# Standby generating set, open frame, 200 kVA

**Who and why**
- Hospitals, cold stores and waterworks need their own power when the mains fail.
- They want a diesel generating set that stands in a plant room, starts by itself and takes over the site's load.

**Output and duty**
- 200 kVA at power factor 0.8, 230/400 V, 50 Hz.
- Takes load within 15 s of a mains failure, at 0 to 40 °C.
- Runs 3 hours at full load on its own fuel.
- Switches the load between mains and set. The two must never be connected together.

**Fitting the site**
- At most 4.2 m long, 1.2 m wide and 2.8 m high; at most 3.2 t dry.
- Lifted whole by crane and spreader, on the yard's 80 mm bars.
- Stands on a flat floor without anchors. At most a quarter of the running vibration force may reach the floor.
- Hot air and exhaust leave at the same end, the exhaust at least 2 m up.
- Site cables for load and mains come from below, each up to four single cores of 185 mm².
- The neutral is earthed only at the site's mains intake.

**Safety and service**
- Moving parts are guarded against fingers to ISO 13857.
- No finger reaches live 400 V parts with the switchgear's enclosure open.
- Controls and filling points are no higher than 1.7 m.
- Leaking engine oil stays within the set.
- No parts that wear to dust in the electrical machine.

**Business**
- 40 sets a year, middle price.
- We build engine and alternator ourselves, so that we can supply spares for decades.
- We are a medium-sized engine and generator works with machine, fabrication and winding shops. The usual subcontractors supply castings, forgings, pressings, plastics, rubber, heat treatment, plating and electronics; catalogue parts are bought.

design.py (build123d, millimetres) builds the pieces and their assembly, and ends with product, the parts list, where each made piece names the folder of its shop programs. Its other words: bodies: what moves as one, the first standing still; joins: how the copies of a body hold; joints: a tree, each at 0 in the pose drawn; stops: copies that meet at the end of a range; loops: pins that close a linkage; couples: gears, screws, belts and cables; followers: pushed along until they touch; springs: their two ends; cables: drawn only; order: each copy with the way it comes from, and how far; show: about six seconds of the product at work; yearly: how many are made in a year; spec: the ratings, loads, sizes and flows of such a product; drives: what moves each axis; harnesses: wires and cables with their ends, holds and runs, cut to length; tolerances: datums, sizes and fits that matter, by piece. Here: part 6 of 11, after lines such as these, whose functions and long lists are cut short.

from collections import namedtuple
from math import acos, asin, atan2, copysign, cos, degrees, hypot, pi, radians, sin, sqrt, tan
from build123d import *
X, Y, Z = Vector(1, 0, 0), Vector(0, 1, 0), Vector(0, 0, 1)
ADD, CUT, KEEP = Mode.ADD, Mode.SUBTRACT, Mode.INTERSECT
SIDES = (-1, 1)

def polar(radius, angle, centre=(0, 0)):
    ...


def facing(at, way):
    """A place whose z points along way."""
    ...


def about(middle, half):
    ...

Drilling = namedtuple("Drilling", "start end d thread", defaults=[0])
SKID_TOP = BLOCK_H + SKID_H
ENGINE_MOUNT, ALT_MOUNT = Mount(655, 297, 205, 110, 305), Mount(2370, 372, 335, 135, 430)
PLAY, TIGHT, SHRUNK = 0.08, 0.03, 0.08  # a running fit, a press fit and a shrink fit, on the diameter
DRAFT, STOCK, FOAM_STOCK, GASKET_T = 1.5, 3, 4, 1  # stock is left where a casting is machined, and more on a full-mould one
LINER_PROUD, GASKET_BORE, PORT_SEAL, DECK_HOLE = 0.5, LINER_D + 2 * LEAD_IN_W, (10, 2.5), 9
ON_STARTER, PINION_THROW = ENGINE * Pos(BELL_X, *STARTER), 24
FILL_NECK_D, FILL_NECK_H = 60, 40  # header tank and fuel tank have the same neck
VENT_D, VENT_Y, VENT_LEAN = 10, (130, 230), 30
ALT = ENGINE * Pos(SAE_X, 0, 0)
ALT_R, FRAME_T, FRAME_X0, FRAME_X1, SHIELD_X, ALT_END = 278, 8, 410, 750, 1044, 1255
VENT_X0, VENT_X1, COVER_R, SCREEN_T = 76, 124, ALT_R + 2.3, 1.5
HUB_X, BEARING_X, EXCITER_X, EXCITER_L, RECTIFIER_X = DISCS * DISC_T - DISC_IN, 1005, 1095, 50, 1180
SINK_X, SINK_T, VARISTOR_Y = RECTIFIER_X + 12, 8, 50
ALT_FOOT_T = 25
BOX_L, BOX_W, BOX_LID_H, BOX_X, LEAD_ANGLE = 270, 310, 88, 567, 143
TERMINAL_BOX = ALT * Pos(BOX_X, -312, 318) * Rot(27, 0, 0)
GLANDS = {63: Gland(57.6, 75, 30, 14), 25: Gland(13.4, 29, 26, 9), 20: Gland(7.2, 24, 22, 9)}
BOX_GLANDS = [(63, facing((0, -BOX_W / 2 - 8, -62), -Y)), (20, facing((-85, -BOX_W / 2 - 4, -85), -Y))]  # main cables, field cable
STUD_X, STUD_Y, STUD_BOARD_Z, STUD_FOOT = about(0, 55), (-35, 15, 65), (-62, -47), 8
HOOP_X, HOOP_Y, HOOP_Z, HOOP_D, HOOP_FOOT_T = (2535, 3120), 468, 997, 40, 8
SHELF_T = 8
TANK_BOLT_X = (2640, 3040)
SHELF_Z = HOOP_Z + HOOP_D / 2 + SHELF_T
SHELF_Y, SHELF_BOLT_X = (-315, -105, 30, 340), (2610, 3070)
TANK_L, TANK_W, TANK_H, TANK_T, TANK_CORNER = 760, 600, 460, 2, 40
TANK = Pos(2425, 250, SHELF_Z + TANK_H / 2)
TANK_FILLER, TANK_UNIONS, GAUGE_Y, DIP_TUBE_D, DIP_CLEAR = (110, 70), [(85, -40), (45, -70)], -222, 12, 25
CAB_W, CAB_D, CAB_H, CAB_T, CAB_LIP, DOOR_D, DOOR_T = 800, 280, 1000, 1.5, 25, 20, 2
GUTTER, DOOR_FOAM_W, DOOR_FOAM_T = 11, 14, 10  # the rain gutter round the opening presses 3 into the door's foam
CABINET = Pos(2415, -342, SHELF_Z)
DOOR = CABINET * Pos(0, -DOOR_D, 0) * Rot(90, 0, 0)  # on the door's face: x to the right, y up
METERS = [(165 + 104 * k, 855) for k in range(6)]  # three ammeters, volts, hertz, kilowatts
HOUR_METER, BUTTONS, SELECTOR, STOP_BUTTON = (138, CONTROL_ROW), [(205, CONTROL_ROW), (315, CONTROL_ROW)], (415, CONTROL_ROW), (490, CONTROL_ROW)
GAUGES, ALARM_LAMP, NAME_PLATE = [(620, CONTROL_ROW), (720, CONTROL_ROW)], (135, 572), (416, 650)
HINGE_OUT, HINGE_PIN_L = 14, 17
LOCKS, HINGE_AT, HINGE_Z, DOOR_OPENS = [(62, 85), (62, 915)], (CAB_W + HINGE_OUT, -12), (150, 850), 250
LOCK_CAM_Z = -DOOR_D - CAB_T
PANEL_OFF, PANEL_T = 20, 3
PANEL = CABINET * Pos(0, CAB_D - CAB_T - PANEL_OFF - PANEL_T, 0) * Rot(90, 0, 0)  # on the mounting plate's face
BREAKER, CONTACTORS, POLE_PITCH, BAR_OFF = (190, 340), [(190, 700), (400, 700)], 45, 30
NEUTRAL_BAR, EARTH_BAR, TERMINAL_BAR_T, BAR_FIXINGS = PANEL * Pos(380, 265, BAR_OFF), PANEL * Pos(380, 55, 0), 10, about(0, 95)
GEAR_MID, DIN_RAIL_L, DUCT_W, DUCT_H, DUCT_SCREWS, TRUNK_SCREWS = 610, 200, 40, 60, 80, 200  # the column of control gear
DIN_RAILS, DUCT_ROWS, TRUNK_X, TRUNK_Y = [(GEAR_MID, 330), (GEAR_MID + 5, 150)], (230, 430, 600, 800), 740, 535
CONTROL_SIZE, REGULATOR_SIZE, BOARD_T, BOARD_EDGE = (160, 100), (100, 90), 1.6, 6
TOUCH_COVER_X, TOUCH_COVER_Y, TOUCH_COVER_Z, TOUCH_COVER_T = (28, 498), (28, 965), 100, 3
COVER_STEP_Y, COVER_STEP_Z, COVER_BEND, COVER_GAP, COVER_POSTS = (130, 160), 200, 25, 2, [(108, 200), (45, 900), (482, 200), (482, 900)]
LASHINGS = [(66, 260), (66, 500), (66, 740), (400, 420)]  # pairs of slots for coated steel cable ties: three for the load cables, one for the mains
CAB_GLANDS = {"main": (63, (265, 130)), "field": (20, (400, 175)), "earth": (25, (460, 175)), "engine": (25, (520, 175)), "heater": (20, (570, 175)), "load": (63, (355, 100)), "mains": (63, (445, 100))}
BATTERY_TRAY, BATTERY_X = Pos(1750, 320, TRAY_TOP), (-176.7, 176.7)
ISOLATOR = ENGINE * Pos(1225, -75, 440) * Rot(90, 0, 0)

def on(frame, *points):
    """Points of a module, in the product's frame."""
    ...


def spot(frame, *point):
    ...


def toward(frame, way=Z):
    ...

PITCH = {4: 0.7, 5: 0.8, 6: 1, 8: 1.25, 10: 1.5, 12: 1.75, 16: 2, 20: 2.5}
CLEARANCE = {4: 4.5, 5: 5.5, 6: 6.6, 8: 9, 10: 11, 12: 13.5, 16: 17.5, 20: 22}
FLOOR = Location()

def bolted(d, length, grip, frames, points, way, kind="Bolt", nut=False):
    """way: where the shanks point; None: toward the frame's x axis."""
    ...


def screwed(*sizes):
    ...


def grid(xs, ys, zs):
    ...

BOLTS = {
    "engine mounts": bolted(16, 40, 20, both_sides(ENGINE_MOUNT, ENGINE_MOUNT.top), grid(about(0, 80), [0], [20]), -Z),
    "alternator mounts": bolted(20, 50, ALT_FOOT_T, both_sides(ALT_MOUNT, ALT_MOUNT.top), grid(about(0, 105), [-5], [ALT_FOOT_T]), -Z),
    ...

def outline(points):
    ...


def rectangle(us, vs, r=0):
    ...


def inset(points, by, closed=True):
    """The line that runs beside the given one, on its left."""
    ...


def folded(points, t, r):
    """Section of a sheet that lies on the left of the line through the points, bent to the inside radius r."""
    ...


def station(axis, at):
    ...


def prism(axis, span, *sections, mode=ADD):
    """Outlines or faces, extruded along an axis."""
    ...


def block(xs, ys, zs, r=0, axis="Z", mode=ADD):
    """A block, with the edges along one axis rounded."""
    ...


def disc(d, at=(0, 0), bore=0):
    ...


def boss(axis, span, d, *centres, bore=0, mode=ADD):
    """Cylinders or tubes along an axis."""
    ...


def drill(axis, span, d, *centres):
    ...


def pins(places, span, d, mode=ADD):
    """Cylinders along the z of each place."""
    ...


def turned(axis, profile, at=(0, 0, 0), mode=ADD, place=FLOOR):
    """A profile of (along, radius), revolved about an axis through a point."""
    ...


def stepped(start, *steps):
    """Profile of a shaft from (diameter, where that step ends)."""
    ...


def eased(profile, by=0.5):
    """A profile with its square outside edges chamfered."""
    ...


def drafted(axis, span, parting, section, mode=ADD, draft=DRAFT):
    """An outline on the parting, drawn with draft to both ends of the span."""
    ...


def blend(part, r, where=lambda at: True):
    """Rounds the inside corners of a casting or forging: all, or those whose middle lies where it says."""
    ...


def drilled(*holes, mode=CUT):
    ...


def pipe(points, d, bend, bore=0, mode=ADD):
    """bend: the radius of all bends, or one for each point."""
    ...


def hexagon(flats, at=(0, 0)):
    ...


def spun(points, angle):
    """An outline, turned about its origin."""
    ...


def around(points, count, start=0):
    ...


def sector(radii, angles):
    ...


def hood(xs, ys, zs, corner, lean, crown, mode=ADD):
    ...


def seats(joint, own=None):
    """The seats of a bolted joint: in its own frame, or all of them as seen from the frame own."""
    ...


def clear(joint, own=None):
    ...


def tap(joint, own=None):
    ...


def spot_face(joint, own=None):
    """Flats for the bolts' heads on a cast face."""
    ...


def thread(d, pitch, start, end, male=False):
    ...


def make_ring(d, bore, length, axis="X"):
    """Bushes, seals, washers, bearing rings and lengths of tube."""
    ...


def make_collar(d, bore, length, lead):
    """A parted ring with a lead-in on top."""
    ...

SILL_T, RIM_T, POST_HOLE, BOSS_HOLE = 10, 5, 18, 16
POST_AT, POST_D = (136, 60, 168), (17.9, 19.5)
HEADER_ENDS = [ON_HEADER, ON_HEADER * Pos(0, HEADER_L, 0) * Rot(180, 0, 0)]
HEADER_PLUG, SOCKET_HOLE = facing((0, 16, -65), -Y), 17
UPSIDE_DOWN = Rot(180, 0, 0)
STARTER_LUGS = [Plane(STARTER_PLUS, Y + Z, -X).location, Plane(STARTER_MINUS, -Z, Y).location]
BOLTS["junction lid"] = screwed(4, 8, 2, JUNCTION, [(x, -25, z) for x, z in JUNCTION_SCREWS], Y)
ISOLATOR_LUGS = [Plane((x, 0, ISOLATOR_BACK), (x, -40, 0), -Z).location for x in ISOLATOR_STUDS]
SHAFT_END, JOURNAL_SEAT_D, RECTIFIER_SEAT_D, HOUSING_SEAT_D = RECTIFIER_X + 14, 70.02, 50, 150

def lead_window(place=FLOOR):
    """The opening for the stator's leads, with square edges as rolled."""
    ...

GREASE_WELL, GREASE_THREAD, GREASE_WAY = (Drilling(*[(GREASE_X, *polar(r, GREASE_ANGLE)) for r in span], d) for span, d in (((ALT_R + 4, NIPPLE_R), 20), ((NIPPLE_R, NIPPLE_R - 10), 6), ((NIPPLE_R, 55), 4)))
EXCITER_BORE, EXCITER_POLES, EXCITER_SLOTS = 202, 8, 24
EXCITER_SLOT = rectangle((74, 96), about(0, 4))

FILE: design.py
def make_exciter_winding():
    out = EXCITER_L / 2 + 4
    with BuildPart() as p:
        for side in SIDES:
            turned("X", [(side * out, 72), (side * out, 97), (side * (out + 18), 97, 8), (side * (out + 18), 72, 8)])
        prism("X", about(0, out), *around(EXCITER_SLOT, EXCITER_SLOTS))
    return p.part


DIODE_LEAD_R = 82
DIODE_LEAD_HOLES = [Drilling((SINK_X, y, 0), (RECTIFIER_X - 5, y, 0), 12) for y in about(0, DIODE_LEAD_R)]


def make_rectifier_disc():
    with BuildPart() as p:
        boss("X", (RECTIFIER_X, SINK_X), 190, bore=RECTIFIER_SEAT_D)
        tap("heat sinks", ALT)
        drilled(*DIODE_LEAD_HOLES)
    return p.part


DIODES = [facing((SINK_X + SINK_T, *polar(70, a)), X) for a in (55, 90, 125)]


def make_diode_heat_sink():
    with BuildPart() as p:
        prism("X", (SINK_X, SINK_X + SINK_T), sector((45, 92), about(90, 78)))
        pins(DIODES, (-SINK_T, 0), 6, CUT)
        clear("heat sinks")
        tap("varistors", ALT)
    return p.part


def make_varistor():
    """Its tags lie on the two heat sinks. A matched pair keeps the rotor in balance."""
    face = SINK_X + SINK_T
    with BuildPart() as p:
        prism("X", (face, face + 1), *[rectangle(about(VARISTOR_Y, 5), about(z, 10), 2) for z in about(0, 15)])
        boss("X", (face, face + 7), 18, (VARISTOR_Y, 0))
        clear("varistors")
    return p.part


def make_diode():
    with BuildPart() as p:
        turned("Z", stepped(-7.5, (6, 0), (14, 11), (4, 25)))
        prism("Z", (0, 4), hexagon(17))
    return p.part


COVER_SLOTS = [((r, r + 10), about(a, 26)) for r in range(90, 220, 18) for a in range(0, 360, 60)]  # air inlet


def cover_bowl(rim=SHIELD_X - 22):
    return folded([(ALT_END, 0), (ALT_END, COVER_R), (rim, COVER_R)], 2, 45)


def make_end_cover():
    with BuildPart() as p:
        turned("X", cover_bowl())
        prism("X", (ALT_END - 2, ALT_END), *[sector(*slot) for slot in COVER_SLOTS], mode=CUT)
        drilled(GREASE_WELL)
        clear("end cover")
    return p.part


IN_BOX = TERMINAL_BOX.inverse() * ALT
BOX_RIM = rectangle(about(0, BOX_L / 2 + 16), about(0, BOX_W / 2 + 8), 36)


GLAND_PORTS = [Drilling(*on(place, (0, 0, 0), (0, 0, -20)), size) for size, place in BOX_GLANDS]
BOARD_LEDGES = [rectangle((s * 107, s * (BOX_L / 2 - 5)), about(STUD_Y[1], 57)) for s in SIDES]


def box_casting(stock=0):
    y, barrel = BOX_W / 2, [IN_BOX * facing((BOX_X, 0, 0), X)]
    side = [(-y, 0), (-y, -118, 30), (-70, -290), (y + 75, -190), (y, 0)]
    with BuildPart() as hollow:
        prism("X", about(0, BOX_L / 2 - 7), [(7 - y, 9), (7 - y, -116, 23), (-64, -286), (y + 66, -186), (y - 8, 0), (y - 8, 9)])
        pins(barrel, about(0, BOX_L), 2 * (ALT_R + 8), CUT)
    with BuildPart() as saddle:
        prism("X", about(BOX_X, BOX_L / 2 - 15), sector((ALT_R - 2, ALT_R + 7), (93, 101)))
    with BuildPart() as p:
        prism("X", about(0, BOX_L / 2), side)
        fillet([e for e in p.edges() if abs(e.center().X) > BOX_L / 2 - 1 and -230 < e.center().Z < -1], 12)
        prism("Z", (-10, stock), BOX_RIM)
        add(IN_BOX * saddle.part)
        for size, place in BOX_GLANDS:
            pins([place], (-11, stock), size + 20)
        add(hollow.part, mode=CUT)
        pins(seats("terminal box", TERMINAL_BOX), (-8, STOCK), 24)
        pins(seats("earth screw"), (-22, 0), 24)
        for x, y, _ in (seat.position for seat in seats("terminal lid")):  # a rib under each screw
            prism("Y", about(y, 8), [(copysign(BOX_L / 2 + out, x), z) for out, z in ((-2, -10), (16, -10), (16, -18), (-2, -110))])
        prism("Z", (STUD_BOARD_Z[0] - 18, STUD_BOARD_Z[0]), *BOARD_LEDGES)
        pins(barrel, about(0, BOX_L), 2 * ALT_R, CUT)
        lead_window(IN_BOX)
    return p.part


def make_terminal_box():
    with BuildPart() as p:
        add(box_casting())
        drilled(*GLAND_PORTS)  # gland M63, gland M20
        clear("terminal box", TERMINAL_BOX)
        spot_face("terminal box", TERMINAL_BOX)
        tap("terminal lid")
        tap("earth screw")
        tap("terminal board")
    return p.part


def lid_hollow(mode=ADD):
    hood(about(0, BOX_L / 2 - 4), about(0, BOX_W / 2 - 4), (-STOCK, BOX_LID_H - 5), 54, 9, 37, mode)


def lid_casting():
    with BuildPart() as p:
        drafted("Z", (-STOCK, 9.5), -STOCK, BOX_RIM)
        hood(about(0, BOX_L / 2), about(0, BOX_W / 2), (8, BOX_LID_H), 58, 9, 42)
        lid_hollow(CUT)
        blend(p.part, 3)
    return p.part


def make_terminal_lid():
    with BuildPart() as p:
        add(lid_casting())
        block(about(0, BOX_L), about(0, BOX_W), (-STOCK, 0), mode=CUT)
        clear("terminal lid")
        spot_face("terminal lid")
    return p.part


STUDS = [at[:2] for at in grid(STUD_X, STUD_Y, [0])]  # U2, V2, W2, then U1, V1, W1
STUD_FACES = (STUD_BOARD_Z[0] - STUD_FOOT, STUD_BOARD_Z[1] + STUD_FOOT)
STUD_OUT, STUD_BODY_D, STAR_T = 24, 22, 5
STUD_BOARD = rectangle(about(0, BOX_L / 2 - 9), about(STUD_Y[1], 70), 6)
LUG_PALM, RING_PALM = 3, 1  # a cable's lug and a wire's ring, under their nut or head


def make_terminal_board():
    with BuildPart() as p:
        prism("Z", STUD_BOARD_Z, STUD_BOARD)
        drill("Z", STUD_BOARD_Z, STUD_BODY_D, *STUDS)
        clear("terminal board")
    return p.part


def make_terminal_stud():  # stud M12
    low, high = STUD_FACES
    with BuildPart() as p:
        turned("Z", eased(stepped(low - STUD_OUT, (12, low), (STUD_BODY_D + 4, STUD_BOARD_Z[0]), (STUD_BODY_D + 2 * TIGHT, high), (12, high + STUD_OUT)), 0.8))
    return p.part


def make_star_link():
    with BuildPart() as p:
        block(about(0, 15), (STUD_Y[0] - 15, STUD_Y[2] + 15), (0, STAR_T), 4)
        drill("Z", (0, STAR_T), CLEARANCE[12], *[(0, y) for y in STUD_Y])
    return p.part


CABINET_GLANDS = {name: CABINET * facing((*at, 0), -Z) for name, (_, at) in CAB_GLANDS.items()}
BOX_OUTLETS = {size: TERMINAL_BOX * place for size, place in BOX_GLANDS}


def entries(*names):
    return [CABINET_GLANDS[name] for name in names]


def make_gland(size):  # gland M63, gland M25, gland M20
    bore, flats, high, stub = GLANDS[size]
    with BuildPart() as p:
        boss("Z", (-stub, 0), size)
        turned("Z", [(0, 0), (0, flats / 2 - 1), (high, flats / 2 - 1, 3), (high, 0)])
        prism("Z", (0, high / 3), hexagon(flats))
        drill("Z", (-stub, high), bore)
    return p.part


def make_blanking_plug():
    with BuildPart() as p:
        turned("Z", stepped(-GLANDS[63].stub, (63, 0), (70, 4)))
        drill("Z", (-GLANDS[63].stub, 0), 56)
        block(about(0, 18), about(0, 1.5), (2, 4), mode=CUT)
    return p.part


# ---- Stand and fuel tank
HOOP_H, HOOP_BEND, HOOP_WALL = HOOP_Z - SKID_TOP - HOOP_FOOT_T, 110, 4
HOOP_WAY = [(0, -HOOP_Y, 0), (0, -HOOP_Y, HOOP_H), (0, HOOP_Y, HOOP_H), (0, HOOP_Y, 0)]


def make_stand_hoop():
    with BuildPart() as p:
        pipe(HOOP_WAY, HOOP_D, HOOP_BEND, HOOP_D - 2 * HOOP_WALL)
    return p.part


def make_hoop_foot():
    with BuildPart() as p:
        block(about(0, 35), about(0, 28), (0, HOOP_FOOT_T), 5)
    return p.part


def make_shelf_rail():
    with BuildPart() as p:
        block((HOOP_X[0] - 65, HOOP_X[1] + 20), about(0, 25), (-SHELF_T, 0))
        drill("Z", (-SHELF_T, 0), CLEARANCE[10], *[(x, 0) for x in SHELF_BOLT_X])
        drill("Z", (-SHELF_T, 0), CLEARANCE[8], *[(x, 0) for x in TANK_BOLT_X])
    return p.part


TANK_SECTION = rectangle(about(0, TANK_W / 2), about(0, TANK_H / 2), TANK_CORNER)
TANK_END_IN, BEAD_HALF, BEAD_H = 8, 9, 4
GAUGE_FACE, GAUGE_BOLT_L, (GAUGE_BOLT_D, GAUGE_CORD) = -4, 25, PORT_SEAL
GAUGE_HOLE_D = GAUGE_BOLT_D + 0.4
GAUGE_PORTS = [facing((GAUGE_FACE, GAUGE_Y, z), -X) for z in about(0, 76)]
GAUGE_SEALS = [port * Pos(0, 0, z) for port in GAUGE_PORTS for z in (-0.375 * GAUGE_CORD, GAUGE_FACE - TANK_END_IN + 0.375 * GAUGE_CORD)]  # under each head and on the tank, squeezed by a quarter
TANK_DRAIN = facing((600, 200, -TANK_H / 2), -Z)
TANK_NECK = TANK * Pos(*TANK_FILLER, TANK_H / 2)
SOCKETS = [*[end * HEADER_PLUG for end in HEADER_ENDS], TANK * TANK_DRAIN]


def make_tank_shell():
    with BuildPart() as p:
        prism("X", (0, TANK_L), TANK_SECTION)
        prism("X", (0, TANK_L), inset(TANK_SECTION, TANK_T), mode=CUT)
        drill("Z", (0, TANK_H), 52, TANK_FILLER)
        pins([TANK_DRAIN], (-5, 5), SOCKET_HOLE, CUT)
        for d, at in zip((DIP_TUBE_D, VENT_D), TANK_UNIONS):
            drill("Z", (0, TANK_H), d, at)
        clear("fuel tank", TANK)
    return p.part


def beaded(section):
    """An end of the tank, with its stiffening beads."""
    y, z, face = TANK_W / 2 - 40, TANK_H / 2 - 50, TANK_END_IN
    vees = [[(-y + 25, s * z), (0, s * 8, 90), (y - 25, s * z)] for s in SIDES]
    lines = vees + [[(90 - y, s * (z - 5)), (y - 90, s * (z - 5))] for s in SIDES]

    def bead(line, half):
        return outline([(u, v, r or half - 1) for u, v, r in inset(line, half, False) + inset(line, -half, False)[::-1]])

    def shorter(line, by):
        first, last = (tuple(Vector(*a) + (Vector(*b[:2]) - Vector(*a)).normalized() * by)[:2] for a, b in (line[:2], line[:-3:-1]))
        return [first, *line[1:-1], last]

    with BuildPart() as p:
        prism("X", (face, face + TANK_T), section)
        for root, less, mode in ((face, 0, ADD), (face + TANK_T, TANK_T * tan(pi / 8), CUT)):
            add([loft([station("X", root - h) * bead(shorter(line, less + h), BEAD_HALF - less - h) for h in (0, BEAD_H)], ruled=True, mode=Mode.PRIVATE) for line in lines], mode=mode)
    return p.part


def make_tank_end(gauge):
    with BuildPart() as p:
        add(beaded(inset(TANK_SECTION, TANK_T)))
        if gauge:
            pins(GAUGE_PORTS, (-GAUGE_BOLT_L, 0), GAUGE_HOLE_D, CUT)
    return p.part


FUEL_COCK = TANK * Pos(*TANK_UNIONS[0], TANK_H / 2 + DIP_CLEAR)
SPILL_ELBOW = TANK * Pos(*TANK_UNIONS[1], TANK_H / 2 - TANK_T)  # the return ends in the air under the roof, so it can't siphon
COCK_Z, COCK_TAIL_Z = 12, 28
COCK_OUT = Drilling((-34, 0, COCK_TAIL_Z), (3, 0, COCK_TAIL_Z), 7.5)


def make_fuel_cock():
    with BuildPart() as p:
        prism("Z", (-14, COCK_TAIL_Z + 8), hexagon(22))
        boss("X", (COCK_OUT.start[0], 0), 10, (0, COCK_TAIL_Z))
        drill("Z", (-14, 0), 12)
        drill("Z", (0, COCK_TAIL_Z + 4), 8)
        drilled(COCK_OUT)
        drill("Y", (-8, 11), 15, (0, COCK_Z))
    return p.part


def make_fuel_cock_lever():
    with BuildPart() as p:
        boss("Y", (-7.9, 15), 15 - PLAY, (0, COCK_Z))
        block(about(0, 5), (13, 17), (COCK_Z - 6, COCK_Z + 34), 4, "Y")
        drill("Z", (0, 2 * COCK_Z), 8)
    return p.part


TANK_BOSSES = [Pos(at) for at in grid(TANK_BOLT_X, SHELF_Y[2:], [SHELF_Z + TANK_T])]
PLATE_BOSSES = [seat * Pos(0, 0, -PANEL_T) * UPSIDE_DOWN for seat in seats("mounting plate", FLOOR)]


def make_weld_boss():
    with BuildPart() as p:
        boss("Z", (0, PANEL_OFF), 30)
        drill("Z", (0, BOSS_HOLE), BOLTS["fuel tank"].d)
    return p.part


def make_tank_neck():
    return make_collar(FILL_NECK_D, 52, FILL_NECK_H, 1.5)


def make_dip_tube():
    return make_ring(DIP_TUBE_D, 8, TANK_H, "Z")


GLASS_X = (GAUGE_FACE + TANK_END_IN) / 2 + 0.5


def make_level_gauge():
    with BuildPart() as p:
        block((GAUGE_FACE, TANK_END_IN), about(GAUGE_Y, 11), about(0, 90), 10, "X")
        block((GAUGE_FACE, GAUGE_FACE + 2.5), about(GAUGE_Y, 5), about(0, 58), 4, "X", CUT)
        drill("Z", [port.position.Z for port in GAUGE_PORTS], 5, (GLASS_X, GAUGE_Y))  # the sight tube
        pins(GAUGE_PORTS, (-GAUGE_BOLT_L, 0), CLEARANCE[GAUGE_BOLT_D], CUT)
        pins(GAUGE_SEALS, about(0, 0.375 * GAUGE_CORD), GAUGE_BOLT_D + 2.5 * GAUGE_CORD, CUT)
    return p.part


def make_hollow_bolt():
    """Leads the fuel from the tank into the sight tube."""
    with BuildPart() as p:
        turned("Z", stepped(-GAUGE_BOLT_L, (GAUGE_BOLT_D, 0), (20, 1.5)))
        prism("Z", (1.5, 6.5), hexagon(17))
        drill("Z", (-GAUGE_BOLT_L, -4), 4.5)
        drill("X", about(0, GAUGE_BOLT_D), 3, (0, GAUGE_FACE - GLASS_X))
    return p.part


# ---- Control cabinet
CAB_PLAN = [(CAB_W - CAB_LIP, -GUTTER), (CAB_W - CAB_LIP, 0), (CAB_W, 0), (CAB_W, CAB_D), (0, CAB_D), (0, 0), (CAB_LIP, 0), (CAB_LIP, -GUTTER)]
CAB_SEAM, SEAM_GAP = CAB_LIP - 2.5, 0.3  # where the body's lips are welded to those of floor and roof


def make_cabinet_body():
    with BuildPart() as p:
        prism("Z", (CAB_T, CAB_H - CAB_T), folded(CAB_PLAN, CAB_T, CAB_T))
        for z in (0, CAB_H):
            block((CAB_SEAM, CAB_W - CAB_SEAM), (-GUTTER, CAB_T), about(z, CAB_LIP + CAB_T + SEAM_GAP), mode=CUT)
    return p.part


def make_cabinet_end(floor):
    with BuildPart() as p:
        block((0, CAB_W), (0, CAB_D), (0, CAB_T), 2 * CAB_T)
        block((CAB_SEAM - 1, CAB_W - CAB_SEAM + 1), (0, 4), (0, CAB_T), mode=CUT)
        prism("X", (CAB_SEAM + SEAM_GAP, CAB_W - CAB_SEAM - SEAM_GAP), folded([(-GUTTER, CAB_LIP), (0, CAB_LIP), (0, 0), (10, 0)], CAB_T, CAB_T))
        if floor:
            prism("Z", (0, CAB_T), *[disc(size + 0.4, at) for size, at in CAB_GLANDS.values()], mode=CUT)  # gland hole M63, M25, M20
            clear("cabinet", CABINET)
    return p.part


PANEL_JOINTS = ("breaker", "contactors", "earth bar", "charger", "transformer", "rails", "ducts")
ROUND_DEVICES = [*BUTTONS, SELECTOR, STOP_BUTTON, ALARM_LAMP, *LOCKS]


def make_cabinet_door():
    xs, ys, back, skin = (2, CAB_W - 2), (2, CAB_H - 2), 2 - DOOR_D, (-DOOR_T, 0)
    with BuildPart() as p:
        for axis, (a, b), (c, d) in (("Y", ys, xs), ("X", xs, ys)):
            prism(axis, (a + 2 * DOOR_T, b - 2 * DOOR_T), folded([(d, back), (d, 0), (c, 0), (c, back)], DOOR_T, DOOR_T))
        prism("Z", skin, *[rectangle(about(x, 46), about(y, 46)) for x, y in METERS], mode=CUT)  # cutout 92
        block(about(HOUR_METER[0], 22.5), about(HOUR_METER[1], 22.5), skin, mode=CUT)  # cutout 45
        drill("Z", skin, 22.5, *ROUND_DEVICES)  # 22 mm hole
        drill("Z", skin, 52.5, *GAUGES)
    return p.part


def make_door_gasket():
    span, (outer, inner) = (-DOOR_T - DOOR_FOAM_T, -DOOR_T), about(CAB_LIP, DOOR_FOAM_W / 2)
    with BuildPart() as p:
        block((outer, CAB_W - outer), (outer, CAB_H - outer), span, 8)
        block((inner, CAB_W - inner), (inner, CAB_H - inner), span, 4, mode=CUT)
    return p.part


def make_hinge_base():
    with BuildPart() as p:
        turned("Z", stepped(-30, (14, 0), (6 - PLAY, HINGE_PIN_L)))
        prism("Z", (-30, -2), [(-2, 3), (4, 3), (-6, 34), (-HINGE_OUT, 34), (-HINGE_OUT, 17), (-2, 14)])
    return p.part


def make_hinge_leaf():
    with BuildPart() as p:
        boss("Z", (0, 30), 14)
        block((-HINGE_OUT - 2, -4), (-3, 5), (6, 30))
        drill("Z", (0, HINGE_PIN_L + 1), 6)
    return p.part


def make_meter(bezel, cutout):
    half = cutout / 2 - 0.3
    with BuildPart() as p:  # meter 96, meter 48
        block(about(0, bezel / 2), about(0, bezel / 2), (0, 6), 2)
        block(about(0, bezel / 2 - 5), about(0, bezel / 2 - 5), (4, 6), 1, mode=CUT)
        block(about(0, bezel / 2 - 3), about(0, bezel / 2 - 3), (4, 5), 1, mode=CUT)  # the dial lies under the rim
        block(about(0, half), about(0, half), (-55, 0), 1)
        for y in about(0, half - 8):  # snap-in clamps
            prism("Y", about(y, 4), *[[(s * (half - 1), -DOOR_T), (s * (half + 0.8), -DOOR_T), (s * (half - 1), -16)] for s in SIDES])
        block(about(0, half - 1.5), about(0, half - 1.5), (-53, 2), mode=CUT)
        drill("Z", (2, 4), 4)
    return p.part


def make_meter_dial():
    pivot = (28, -28)
    with BuildPart() as p:
        block(about(0, 45), about(0, 45), (0, 1), 1)
        prism("Z", (0.6, 1), *[Pos(*pivot) * outline(spun(rectangle((54, 63), about(0, 0.6)), a)) for a in range(90, 181, 10)], mode=CUT)
        prism("Z", (1, 2), Pos(*pivot) * outline(spun(rectangle((0, 52), about(0, 0.8)), 180)), disc(14, pivot))
    return p.part


def device_thread(d=22):
    return [thread(d, 1.5, (0, 0, 0), (0, 0, -14), True)]


def make_device(bezel, high, deep, stem=0, through=False):
    with BuildPart() as p:  # 22 mm device
        turned("Z", [(-deep, 0), (-deep, 10), (-14, 10), (-14, 11), (0, 11), (0, bezel / 2), (high, bezel / 2, 3), (high, 0)])
        if stem:
            drill("Z", (-deep if through else -10, high), stem)
    return p.part


def make_knob(seat, reach):
    with BuildPart() as p:
        turned("Z", stepped(-10, (10 - PLAY, seat + 0.1), (28, seat + 6)))
        block(about(0, 5), about(0, reach), (seat + 4, seat + 22), 4)
    return p.part


STOP_PUSH = 5


def make_stop_button():
    with BuildPart() as p:
        turned("Z", [(STOP_PUSH - 10, 0), (STOP_PUSH - 10, 5 - PLAY / 2), (22 + STOP_PUSH, 5 - PLAY / 2), (22 + STOP_PUSH, 19), (46, 19, 8), (46, 0)])
    return p.part


def make_lock_insert():
    with BuildPart() as p:
        turned("Z", stepped(LOCK_CAM_Z, (16, -18.1), (12 - PLAY, 5), (16, 7)))
        block(about(0, 1.5), about(0, 7), (7, 12))
        block(about(0, 4), about(0, 4), (LOCK_CAM_Z - 2.8, LOCK_CAM_Z))
        drill("Z", (LOCK_CAM_Z - 3, LOCK_CAM_Z), 6)
        tap("lock cams")
    return p.part


TONGUE_X, TONGUE_HALF, RAMP_FOOT, RAMP_ANGLE = (-43, 10), 11, LOCK_CAM_Z - 2.5, 25


def lock_cam_blank():
    span = (LOCK_CAM_Z - 3, LOCK_CAM_Z)
    with BuildPart() as p:
        block(TONGUE_X, about(0, TONGUE_HALF), span, 6)
        block(about(0, 4.1), about(0, 4.1), span, mode=CUT)
    return p.part


def make_lock_cam():
    """Either edge has a ramp, which draws the door onto its gasket."""
    run = (LOCK_CAM_Z - RAMP_FOOT) / tan(radians(RAMP_ANGLE))
    with BuildPart() as p:
        add(lock_cam_blank())
        prism("X", TONGUE_X, *[[(s * TONGUE_HALF, RAMP_FOOT), (s * TONGUE_HALF, LOCK_CAM_Z), (s * (TONGUE_HALF - run), LOCK_CAM_Z)] for s in SIDES], mode=CUT)
    return p.part


def make_round_gauge():
    with BuildPart() as p:
        turned("Z", [(-50, 0), (-50, 25), (-14, 25), (-14, 26), (0, 26), (0, 31), (7, 31, 3), (7, 25), (3, 25), (3, 0)])
        prism("Z", (3, 4), spun(rectangle((-4, 21), about(0, 1)), 140))
    return p.part


def make_name_plate():
    with BuildPart() as p:
        block(about(0, 62), about(0, 22), (0, 1), 3)
    return p.part


def make_mounting_plate():
    with BuildPart() as p:
        block((35, CAB_W - 35), (35, CAB_H - 35), (-PANEL_T, 0), 6)
        clear("mounting plate")
        pins([PANEL.inverse() * EARTH_BAR * Pos(x, 0) for x in BAR_TAPS], (-PANEL_T, 0), CLEARANCE[10], CUT)
        prism("Z", (-PANEL_T, 0), *[rectangle(about(side, 2), about(y, 8), 1.5) for x, y in LASHINGS for side in about(x, 20)], mode=CUT)
        for joint in PANEL_JOINTS:
            tap(joint, PANEL)
        for d, places in PANEL_POSTS.items():
            drill("Z", (-PANEL_T, 0), d, *places)
    return p.part


POLES = [POLE_PITCH * k for k in (-1, 0, 1)]
BAR_W, BAR_T, BREAKER_LUG, CONTACTOR_LUG, CONTACTOR_HALF = 30, 5, 143, 117, 72
BAR_ENDS = (BREAKER[1] + BREAKER_LUG, CONTACTORS[0][1] - CONTACTOR_LUG)
LOAD_Y, LOAD_POST_X, CT_Y = CONTACTORS[0][1] + CONTACTOR_LUG, 310, sum(BAR_ENDS) / 2
LoadBar = namedtuple("LoadBar", "left right top tap")  # three nested bows join the contactors; the mains contactor's poles are L3, L2, L1
LOAD_BARS = [LoadBar(CONTACTORS[0][0] + x, CONTACTORS[1][0] - x, LOAD_Y + 118 - 40 * k, CONTACTORS[0][0] + x + BAR_W) for k, x in enumerate(POLES)]
PILLAR_D, PILLAR_H = 28, 25  # the load lugs lie on these and point left, this far clear of the other phases
BAR_TAPS, BAR_SCREWS = (-68, -38, -8, 22), (46, 60, 74)  # M10 and M5, in the neutral and the earth bar: three M10 of each stay free for the site's cables

BOLTS |= {
    "bars": bolted(10, 20, BAR_T, PANEL * Pos(BREAKER[0], 0, 0), grid(POLES, BAR_ENDS, [BAR_OFF + BAR_T]), -Z),
    "load bars": bolted(10, 20, BAR_T, BOLTS["contactors"].frames, grid(POLES, [CONTACTOR_LUG], [BAR_OFF + BAR_T]), -Z),
    "bar supports": bolted(8, 16, BAR_T, PANEL, [(LOAD_POST_X, bar.top, BAR_OFF + BAR_T) for bar in LOAD_BARS], -Z),
    "load terminals": bolted(10, 50, BAR_T + PILLAR_H, PANEL, [(bar.tap, bar.top, BAR_OFF) for bar in LOAD_BARS], Z, nut=True),
    "mains terminals": bolted(10, 20, 0, PANEL * Pos(*CONTACTORS[1]), grid(POLES, [-CONTACTOR_LUG], [BAR_OFF]), -Z),
    "set terminals": bolted(10, 20, LUG_PALM, PANEL * Pos(*BREAKER), grid(POLES, [-BREAKER_LUG], [BAR_OFF + LUG_PALM]), -Z),
    **{name: bolted(10, 20, LUG_PALM, frame, grid(xs, [0], [TERMINAL_BAR_T + LUG_PALM]), -Z) for name, frame, xs in (("neutral lugs", NEUTRAL_BAR, BAR_TAPS[:1]), ("earth lugs", EARTH_BAR, BAR_TAPS[2:3]))},
    "bar screws": screwed(5, 8, RING_PALM, [NEUTRAL_BAR, EARTH_BAR], grid(BAR_SCREWS, [0], [TERMINAL_BAR_T + RING_PALM]), -Z),
    "transformer clamps": screwed(6, 16, 0, [PANEL * Pos(BREAKER[0] + x, CT_Y, BAR_OFF) for x in POLES], [(0, 21, BAR_T + 16)], -Z),
}


def under(*joints):
    return [tuple(seat.position)[:2] for joint in joints for seat in seats(joint, PANEL)]


PANEL_POSTS = {4: under("control board", "regulator"), 6: under("touch cover"), 8: under("bar supports", "neutral bar")}  # by thread
BREAKER_PIVOT, BREAKER_THROW = (0, 0, 80), 36


def power_lugs(reach):
    """Three terminals at each end, tapped M10."""
    prism("Z", (BAR_OFF - 14, BAR_OFF), *[rectangle(about(x, BAR_W / 2), about(0, reach + 15)) for x in POLES])
    drill("Z", (0, BAR_OFF), 10, *[(x, y) for x in POLES for y in about(0, reach)])


def lug_threads(reach):
    return [thread(10, 1.5, (x, y, BAR_OFF), (x, y, BAR_OFF - 14)) for x in POLES for y in about(0, reach)]


def make_breaker():
    with BuildPart() as p:
        block(about(0, 70), about(0, 127), (0, 96), 3)
        block(about(0, 66), about(0, 50), (96, 110), 3)
        prism("Z", (0, 12), *[rectangle(about(0, 86), about(y, 10), 3) for y in about(0, 100)])
        power_lugs(BREAKER_LUG)
        block(about(0, 12), about(0, 20), (BREAKER_PIVOT[2] - 12, 110), mode=CUT)
        drill("X", about(0, 20), 10, BREAKER_PIVOT[1:])
        clear("breaker")
    return p.part


def make_breaker_toggle():
    with BuildPart() as p:
        block(about(0, 11.9), about(0, 8), (-8, 68), 5, "X")
        boss("X", about(0, 19.9), 10 - PLAY)
    return p.part


# The interlock's pins follow both armatures. Each contactor, unless fully open, bars the other and breaks its coil circuit
INTERLOCK, INTERLOCK_HALF = PANEL * Pos((CONTACTORS[0][0] + CONTACTORS[1][0]) / 2, CONTACTORS[0][1]), (CONTACTORS[1][0] - CONTACTORS[0][0]) / 2 - CONTACTOR_HALF
INTERLOCK_Y, INTERLOCK_PINS, INTERLOCK_PIN_D, INTERLOCK_PIN_L, INTERLOCK_CLAMP_Z = (-15, 60), [(0, 60), (45, 60)], 8, 10, 60


def make_interlock():
    with BuildPart() as p:
        block(about(0, INTERLOCK_HALF), INTERLOCK_Y, (12, 85), 3, "X")
        boss("X", about(0, INTERLOCK_HALF + INTERLOCK_PIN_L - 1), INTERLOCK_PIN_D - PLAY, *INTERLOCK_PINS)
        screw_clamps(spaced(4, CLAMP_PITCH), INTERLOCK_Y[0], INTERLOCK_CLAMP_Z)
    return p.part


def make_contactor():
    with BuildPart() as p:
        block(about(0, 92), about(0, 92), (0, 12), 5)
        block(about(0, CONTACTOR_HALF), about(0, 100), (0, 130), 4)
        prism("Z", (130, 175), *[rectangle(about(x, 20), about(0, 70), 3) for x in POLES])  # arc chutes
        power_lugs(CONTACTOR_LUG)
        for side in SIDES:
            drill("X", about(side * CONTACTOR_HALF, INTERLOCK_PIN_L), INTERLOCK_PIN_D, *INTERLOCK_PINS)
        clear("contactors")
    return p.part


def make_phase_bar():  # bar 30 x 5 with one bolt at each end
    length = BAR_ENDS[1] - BAR_ENDS[0]
    with BuildPart() as p:
        block(about(0, BAR_W / 2), (-15, length + 15), (0, BAR_T))
        drill("Z", (0, BAR_T), CLEARANCE[10], (0, 0), (0, length))
    return p.part


def make_load_bar(bar):
    half = BAR_W / 2
    with BuildPart() as p:
        prism("Z", (0, BAR_T), [(bar.left - half, LOAD_Y - half, 2), (bar.right + half, LOAD_Y - half, 2), (bar.right + half, bar.top + half, 12), (bar.left - half, bar.top + half, 12)])
        block((bar.left + half, bar.right - half), (LOAD_Y - BAR_W, bar.top - half), (0, BAR_T), 5, mode=CUT)
        drill("Z", (0, BAR_T), CLEARANCE[10], (bar.left, LOAD_Y), (bar.right, LOAD_Y), (bar.tap, bar.top))
        drill("Z", (0, BAR_T), CLEARANCE[8], (LOAD_POST_X, bar.top))
    return p.part


def make_terminal_pillar():
    return make_ring(PILLAR_D, CLEARANCE[10], PILLAR_H, "Z")


def make_terminal_bar():
    span = (0, TERMINAL_BAR_T)
    with BuildPart() as p:
        block(about(0, BAR_FIXINGS[1] + 12), about(0, BAR_W / 2), span)
        clear("earth bar")
        for d, xs in ((10, BAR_TAPS), (5, BAR_SCREWS)):
            drill("Z", span, d, *[(x, 0) for x in xs])
    return p.part


def make_standoff(d, flats, high):
    """A post with a stud below and a tapped hole above."""
    with BuildPart() as p:
        prism("Z", (0, high), hexagon(flats))
        boss("Z", (-1.5 * d, 0), d)
        drill("Z", (high - min(16, 0.8 * high), high), d)
    return p.part


def standoff_threads(d, high):
    return [thread(d, PITCH[d], (0, 0, 0), (0, 0, -1.5 * d), True), thread(d, PITCH[d], (0, 0, high), (0, 0, high - min(16, 0.8 * high)))]


def make_current_transformer():
    with BuildPart() as p:
        block(about(0, 22), about(0, 15), (-22, 34), 4, "Y")
        block(about(0, 8), (15, 27), (BAR_T + 3, BAR_T + 13))
        block(about(0, BAR_W / 2 + 0.5), about(0, 15), (0, BAR_T + 1), mode=CUT)  # CT window 31 x 6
        tap("transformer clamps")
    return p.part


COVER_LINE = [(TOUCH_COVER_Y[0], COVER_STEP_Z), (COVER_STEP_Y[0], COVER_STEP_Z), (COVER_STEP_Y[1], TOUCH_COVER_Z), (TOUCH_COVER_Y[1], TOUCH_COVER_Z), (TOUCH_COVER_Y[1], COVER_GAP)]
COVER_SECTION = folded(COVER_LINE, TOUCH_COVER_T, COVER_BEND)
COVER_SIDE_X = TOUCH_COVER_X[1] - TOUCH_COVER_T, TOUCH_COVER_X[1]


def make_touch_cover():
    span = (TOUCH_COVER_Z, TOUCH_COVER_Z + TOUCH_COVER_T)
    with BuildPart() as p:
        prism("X", TOUCH_COVER_X, COVER_SECTION)
        block(about(BREAKER[0], 68), about(BREAKER[1], 52), span, 4, mode=CUT)
        prism("Z", span, *[rectangle(about(x, 74), about(y, 102), 4) for x, y in CONTACTORS], mode=CUT)
        clear("touch cover")
    return p.part


def make_cover_side():
    with BuildPart() as p:
        prism("X", COVER_SIDE_X, COVER_SECTION[:len(COVER_LINE)] + [(TOUCH_COVER_Y[0], COVER_GAP)])
        prism("X", COVER_SIDE_X, *[rectangle(about(y, 15), about(0, 36), 6) for y in DUCT_ROWS[::2]], mode=CUT)  # at the mouths of two ducts
        block(COVER_SIDE_X, (42, 82), about(0, 130), 10, "X", CUT)  # for the field cable
    return p.part


def screw_clamps(xs, y, z):
    """A row of terminals: the mouths in the wall at y, and the screws' holes above them."""
    inward = -1 if y > 0 else 1
    prism("Y", sorted((y, y + 9 * inward)), *[rectangle(about(x, 2.2), about(z, 2.5)) for x in xs], mode=CUT)
    drill("Z", (z + 8, z + 40), 4.4, *[(x, y + 5 * inward) for x in xs])


def spaced(count, pitch):
    return [pitch * (k - (count - 1) / 2) for k in range(count)]


CLAMP_Z, CLAMP_PITCH, UNIT_EDGE = 20, 7.5, -55  # the terminals of charger and transformer


def make_battery_charger():
    with BuildPart() as p:
        block(about(0, 95), about(0, 55), (0, 3), 4)
        block(about(0, 80), (-43, 55), (3, 75), 4)
        block(about(0, 21), (UNIT_EDGE, -43), (3, 34))
        prism("Z", (67, 75), *[rectangle(about(x, 3), about(0, 60)) for x in spaced(12, 12)], mode=CUT)
        screw_clamps(spaced(5, CLAMP_PITCH), UNIT_EDGE, CLAMP_Z)
        clear("charger")
    return p.part


def make_control_transformer():  # EI core 96
    with BuildPart() as p:
        block(about(0, 48), (UNIT_EDGE, 50), (0, 2), 4)
        block(about(0, 31), about(0, 24), (2, 88), 12, "Y")
        block(about(0, 48), about(0, 40), (18, 72))
        block(about(0, 28), (UNIT_EDGE, -40), (2, 34))
        screw_clamps(spaced(7, CLAMP_PITCH), UNIT_EDGE, CLAMP_Z)
        clear("transformer")
    return p.part


def make_board(size, joint):
    with BuildPart() as p:
        block(*[about(0, side / 2) for side in size], (0, BOARD_T))
        drill("Z", (0, BOARD_T), 4.3, *[tuple(seat.position)[:2] for seat in seats(joint)])
    return p.part


# The boards' headers: the middle of each along the lower edge, and its nets
HEADERS = {
    "engine io": (-35, "+24V 0V FUEL CRANK OIL HOT CHARGE SPEED MAINS LOAD"),
    "door io": (42, "+24V ENABLE HAND AUTO START RESET ALARM"),
    "regulator io": (0, "AC1 AC2 S1 S2 F+ F- FUEL 0V"),
}
DUCT_L, SLOT_PITCH = 2 * (TRUNK_X - DUCT_W / 2 - GEAR_MID), 20
TRUNK_L = 3 * DUCT_L


def mirrored(half):
    """An outline from its right half."""
    return half + [(-u, *rest) for u, *rest in half[::-1]]


LID_CATCH = [(DUCT_W / 2 - u, DUCT_H - v) for u, v in ((0, 7), (1.2, 7), (1.7, 5), (1.2, 5), (1.2, 1.5))]


def make_duct(length, screws, gaps=()):
    """Slotted wiring duct. gaps: where fingers are broken out for the next duct."""
    half = DUCT_W / 2
    with BuildPart() as p:
        prism("X", about(0, length / 2), mirrored([(half, 0), *LID_CATCH, (half - 3, DUCT_H - 1.5), (half - 3, DUCT_H - 7), (half - 1.5, DUCT_H - 9), (half - 1.5, 2)]))
        prism("Y", about(0, DUCT_W), *[rectangle(about(x, 6), (6, DUCT_H)) for x in spaced(int(length // SLOT_PITCH), SLOT_PITCH)], mode=CUT)
        drill("Z", (0, 2), CLEARANCE[5], *[(x, 0) for x in about(0, screws)])
        for x in gaps:
            block(about(x, half + 1), (0, DUCT_W), (6, DUCT_H), mode=CUT)
    return p.part


def make_duct_lid(length):
    with BuildPart() as p:
        prism("X", about(0, length / 2), mirrored([(DUCT_W / 2, DUCT_H), *LID_CATCH]))
    return p.part


DUCTS, TRUNK = [PANEL * Pos(GEAR_MID, y) for y in DUCT_ROWS], PANEL * Pos(TRUNK_X, TRUNK_Y) * Rot(0, 0, 90)
RAIL_TOP, MODULE_W, TERMINAL_W, END_CLAMP_W, TERMINAL_COUNT = 7.5, 17.8, 6.2, 8, 15
MODULE_POLES = {"sensing": 3, "mains": 1, "control": 1, "monitor": 2, "changeover": 2}
MODULES = {name: PANEL * Pos(*DIN_RAILS[0]) * Pos(MODULE_W * (sum([*MODULE_POLES.values()][:k]) + (poles - sum(MODULE_POLES.values())) / 2), 0) for k, (name, poles) in enumerate(MODULE_POLES.items())}
TERMINAL_STRIP = PANEL * Pos(*DIN_RAILS[1])
END_CLAMPS = [PANEL * Pos(x + side * (width + END_CLAMP_W) / 2, y) for (x, y), width in zip(DIN_RAILS, (MODULE_W * sum(MODULE_POLES.values()), TERMINAL_W * TERMINAL_COUNT)) for side in SIDES]


def on_rail(width, *half):
    """A body on a DIN foot. half: its outline on one side, from the foot up."""
    side = [(17.65, RAIL_TOP), (17.65, RAIL_TOP - 1.1), (16, RAIL_TOP - 1.1), (16, 3), *half]
    prism("X", about(0, width / 2), mirrored(side))


def make_module(poles, toggle):
    with BuildPart() as p:
        on_rail(poles * MODULE_W, (45, 3), (45, 51.5), (22.5, 51.5), (22.5, 70))
        if toggle:
            block(about(0, poles * MODULE_W / 2 - 3), (0, 8), (70, 79), 2, "X")
        for y in about(0, 45):
            screw_clamps(spaced(poles + (not toggle), MODULE_W if toggle else 11), y, CLAMP_Z)
    return p.part


def make_terminal_strip():
    with BuildPart() as p:
        on_rail(TERMINAL_COUNT * TERMINAL_W, (24, 3), (24, 34), (12, 47))
        prism("Z", (36, 47), *[rectangle(about(x, 0.3), about(0, 24)) for x in spaced(TERMINAL_COUNT - 1, TERMINAL_W)], mode=CUT)
        for y in about(0, 24):
            screw_clamps(spaced(TERMINAL_COUNT, TERMINAL_W), y, CLAMP_Z)
    return p.part


def make_end_clamp():
    with BuildPart() as p:
        on_rail(END_CLAMP_W, (24, 3), (24, 22), (12, 35))
        prism("X", about(0, END_CLAMP_W / 2), *[rectangle((s * 16, s * 18), (5, RAIL_TOP - 1)) for s in SIDES])  # its screw has drawn the jaws shut
        drill("Z", (28, 35), 5)
    return p.part


TIE_MOUNT_H, STUD_COLLAR = 5, 2


def make_tie_mount():
    with BuildPart() as p:
        block(about(0, 10), about(0, 10), (0, 1.5), 2)
        block(about(0, 5), about(0, 3), (0, TIE_MOUNT_H))
        block(about(0, 2.8), about(0, 3), (1.5, 3.5), mode=CUT)
    return p.part


def make_earth_stud(d):
    with BuildPart() as p:
        turned("Z", stepped(0, (2.5 * d, STUD_COLLAR), (d, STUD_COLLAR + 2 * d)))
    return p.part


def lying(frame, at, along, normal=Z):
    """A place on a face, with its x along the cable."""
    return frame * Plane(at, along, normal).location


DOOR_LOOM_Y, TAP_LOOM_Y, COIL_LOOM_Y, DOOR_TIE_X, HINGE_TIE_X = 785, 142, 528, (665, 545, 355, 250), CAB_W - 44
TIES = {
    **{name: lying(PANEL, at, -X) for name, at in (("bars", (400, TAP_LOOM_Y)), ("taps", (290, TAP_LOOM_Y)), ("feed", (410, COIL_LOOM_Y)), ("coils", (325, COIL_LOOM_Y)))},
    "wall": lying(CABINET, (CAB_W - CAB_T, 45, 300), Z, -X),
    "hinge": lying(DOOR, (HINGE_TIE_X, 670, -DOOR_T), Y, -Z),
    **{f"door{x}": lying(DOOR, (x, DOOR_LOOM_Y, -DOOR_T), -X, -Z) for x in DOOR_TIE_X},
    "door_lamp": lying(DOOR, (ALARM_LAMP[0] - 35, 670, -DOOR_T), Y, -Z),
    **{name: lying(FLOOR, (2690, SHELF_Y[1] + y, SHELF_Z - SHELF_T), X, -Z) for name, y in (("engine_shelf", 12), ("heater_shelf", -12))},
    **{name: lying(TANK, (TANK_END_IN, *at), (0, -10, -22), -X) for name, at in {"suction_high": (-72, 130), "suction_low": (-152, -45), "spill_high": (-106, 113), "spill_low": (-174, -35)}.items()},
}
CABINET_STUDS = [lying(CABINET, (CAB_W - CAB_T, 200, 110), Z, -X), lying(DOOR, (HINGE_TIE_X - 6, 850, -DOOR_T), -Y, -Z)]
SKID_STUDS = [lying(FLOOR, (2690, 470, SKID_TOP), X), lying(FLOOR, (2190, 470, SKID_TOP), X), lying(FLOOR, (ALT_MOUNT.x, 395, ALT_MOUNT.top + ALT_FOOT_T), Y - X * 0.4)]
SADDLE_OFF = 16


def saddled(joint, *ways):
    """Under each bolt of the joint, with its x along the cable. A way of None: round the axis."""
    return [lying(FLOOR, spot(seat, 0, 0, -2), way or X.cross(Vector(*toward(seat))), Vector(*toward(seat))) for seat, way in zip(seats(joint, FLOOR), ways)]


REAR_SADDLES = ("crossing", "suction", "spill", "riser")
SADDLES = dict(zip(("front", "middle", "rear", "starter_feed", "heater_low", "heater_high", "battery_feed", "engine_top", "heater_top", "rail", "plenum", *REAR_SADDLES),
                   saddled("block saddles", -X, -X, -X) + saddled("bell saddles", None, X) + saddled("barrel saddles", None, None, X, X)
                   + saddled("rail saddle", -X) + saddled("plenum saddle", Z) + saddled("rear saddles", -Y, Y, -Z, Z)))


def make_tie_saddle():
    with BuildPart() as p:
        block(about(0, 7), (-7, SADDLE_OFF + 6), (0, 2), 3)
        block(about(0, 6), about(SADDLE_OFF, 3), (0, TIE_MOUNT_H))
        block(about(0, 3), about(SADDLE_OFF, 3), (2, 3.8), mode=CUT)
        drill("Z", (0, 2), CLEARANCE[6])
    return p.part


# Cable lugs: the piece's name, the copy that it lies on, and its place with x along the cable
Lug = namedtuple("Lug", "piece on place")
LUG_L, LUG_BARRELS, POST_CLAMP_L = 42, {185: 24.5, 120: 21, 70: 17}, 48
STUD_NAMES = [phase + end for end in "21" for phase in "UVW"]
LUGS = {
    **{name: Lug("Lug 120 M12", f"Terminal stud-{STUD_NAMES.index(name) + 1}", lying(TERMINAL_BOX, (x, y, STUD_FACES[0]), (-x, -x / 4, 0), -Z)) for name, (x, y) in zip(STUD_NAMES, STUDS)},
    **{phase: Lug("Lug 185 M12", f"Terminal stud-{STUDS.index(at) + 1}", lying(TERMINAL_BOX, (*at, STUD_FACES[1]), (*polar(1, a), 0))) for phase, at, a in zip("UVW", STUDS[3:], (238, 226, 216))},
    "N": Lug("Lug 185 M12", "Star link-1", lying(TERMINAL_BOX, (*STUDS[0], STUD_FACES[1] + STAR_T), (*polar(1, -58), 0))),
    **{f"{phase}_pole": Lug("Lug 185 M10", "Breaker-1", lying(PANEL * Pos(*BREAKER), (x, -BREAKER_LUG, BAR_OFF), -Y)) for phase, x in zip("UVW", POLES)},
    **{name: Lug(piece, f"Terminal bar-{n}", lying((NEUTRAL_BAR, EARTH_BAR)[n - 1], (BAR_TAPS[k], 0, TERMINAL_BAR_T), Y * (2 * n - 3)))
       for name, piece, n, k in (("N_bar", "Lug 185 M10", 1, 0), ("PE_bar", "Lug 70 M10", 2, 2))},
    **{name: Lug("Lug 70 M10", f"Earth stud M10-{n}", stud * Pos(0, 0, STUD_COLLAR)) for n, (name, stud) in enumerate(zip(("PE_skid", "PE_strap", "PE_foot"), SKID_STUDS), 1)},
    **{name: Lug("Lug 70 M10", "Battery isolator-1", ISOLATOR * place) for name, place in zip(("switched", "live"), ISOLATOR_LUGS)},
    **{name: Lug("Lug 70 M10", "Starter-1", ON_STARTER * place) for name, place in zip(("plus", "minus"), STARTER_LUGS)},
}
POST_CLAMPS = [lying(BATTERY_TRAY, (x + POST_AT[0] * side, POST_AT[1], POST_AT[2] + 3), X * side if side * x > 0 else Y) for x in BATTERY_X for side in SIDES]


def make_lug(mm2, d):  # lug M10, lug M12
    barrel = LUG_BARRELS[mm2]
    tip, half, neck = {10: (12, barrel / 2 + 2, 13), 12: (15, 15, 15)}[d]
    with BuildPart() as p:
        block((-tip, neck + 7), about(0, half), (0, LUG_PALM), 8)
        turned("X", [(neck, 0), (neck, 2), (neck + 6, barrel / 2), (LUG_L, barrel / 2), (LUG_L, 0)], (0, 0, barrel / 2 + 0.5))  # crimped, full of strands
        drill("Z", (0, LUG_PALM), {10: 10.5, 12: 13}[d])
    return p.part


def lugs_of(piece):
    return [lug.place for lug in LUGS.values() if lug.piece == piece]


def post_cone(d, at=(0, 0, 0), mode=ADD):
    """A battery's post, 1 in 9."""
    turned("Z", [(0, 0), (0, d / 2), (17, d / 2 - 17 / 18), (17, 0)], at, mode)


def make_post_clamp(d):  # post clamp
    with BuildPart() as p:
        boss("Z", (1, 16), 30)
        boss("X", (0, POST_CLAMP_L), 16, (0, 8.5))
        block(about(0, 9), (0, 26), (2, 15), 2)
        block(about(0, 1), (0, 26), (0, 17), mode=CUT)
        boss("X", about(0, 14), 6, (19, 8.5))
        for side in SIDES:
            prism("X", about(side * 11.5, 2.5), hexagon(10, (19, 8.5)))
        post_cone(d, mode=CUT)
    return p.part


def make_din_rail():  # DIN rail
    with BuildPart() as p:
        prism("X", about(0, DIN_RAIL_L / 2), folded([(-17.5, 6.5), (-13.5, 6.5), (-13.5, 0), (13.5, 0), (13.5, 6.5), (17.5, 6.5)], 1, 0.5))
        prism("Z", (0, 1), *[rectangle(about(x, 7.5), about(0, 2.65), 2.65) for x in [25 * k + 12.5 - DIN_RAIL_L / 2 for k in range(DIN_RAIL_L // 25)]], mode=CUT)
    return p.part


# ---- Fastenings: every bolt, screw and nut, by piece name, as (joint, place)
SPRING_WASHERS = {10: (23, 10.5, 2.5), 12: (29, 13, 3)}  # DIN 6796, drawn pressed flat: under each head and nut in the main circuit
WASHER_JOINTS = ("winding nuts", "terminal nuts", "set terminals", "bars", "load bars", "load terminals", "load terminals nuts", "mains terminals", "neutral lugs", "earth lugs", "earth nuts",
                 "isolator nuts", "starter terminals", "radiator mounts", "stay")
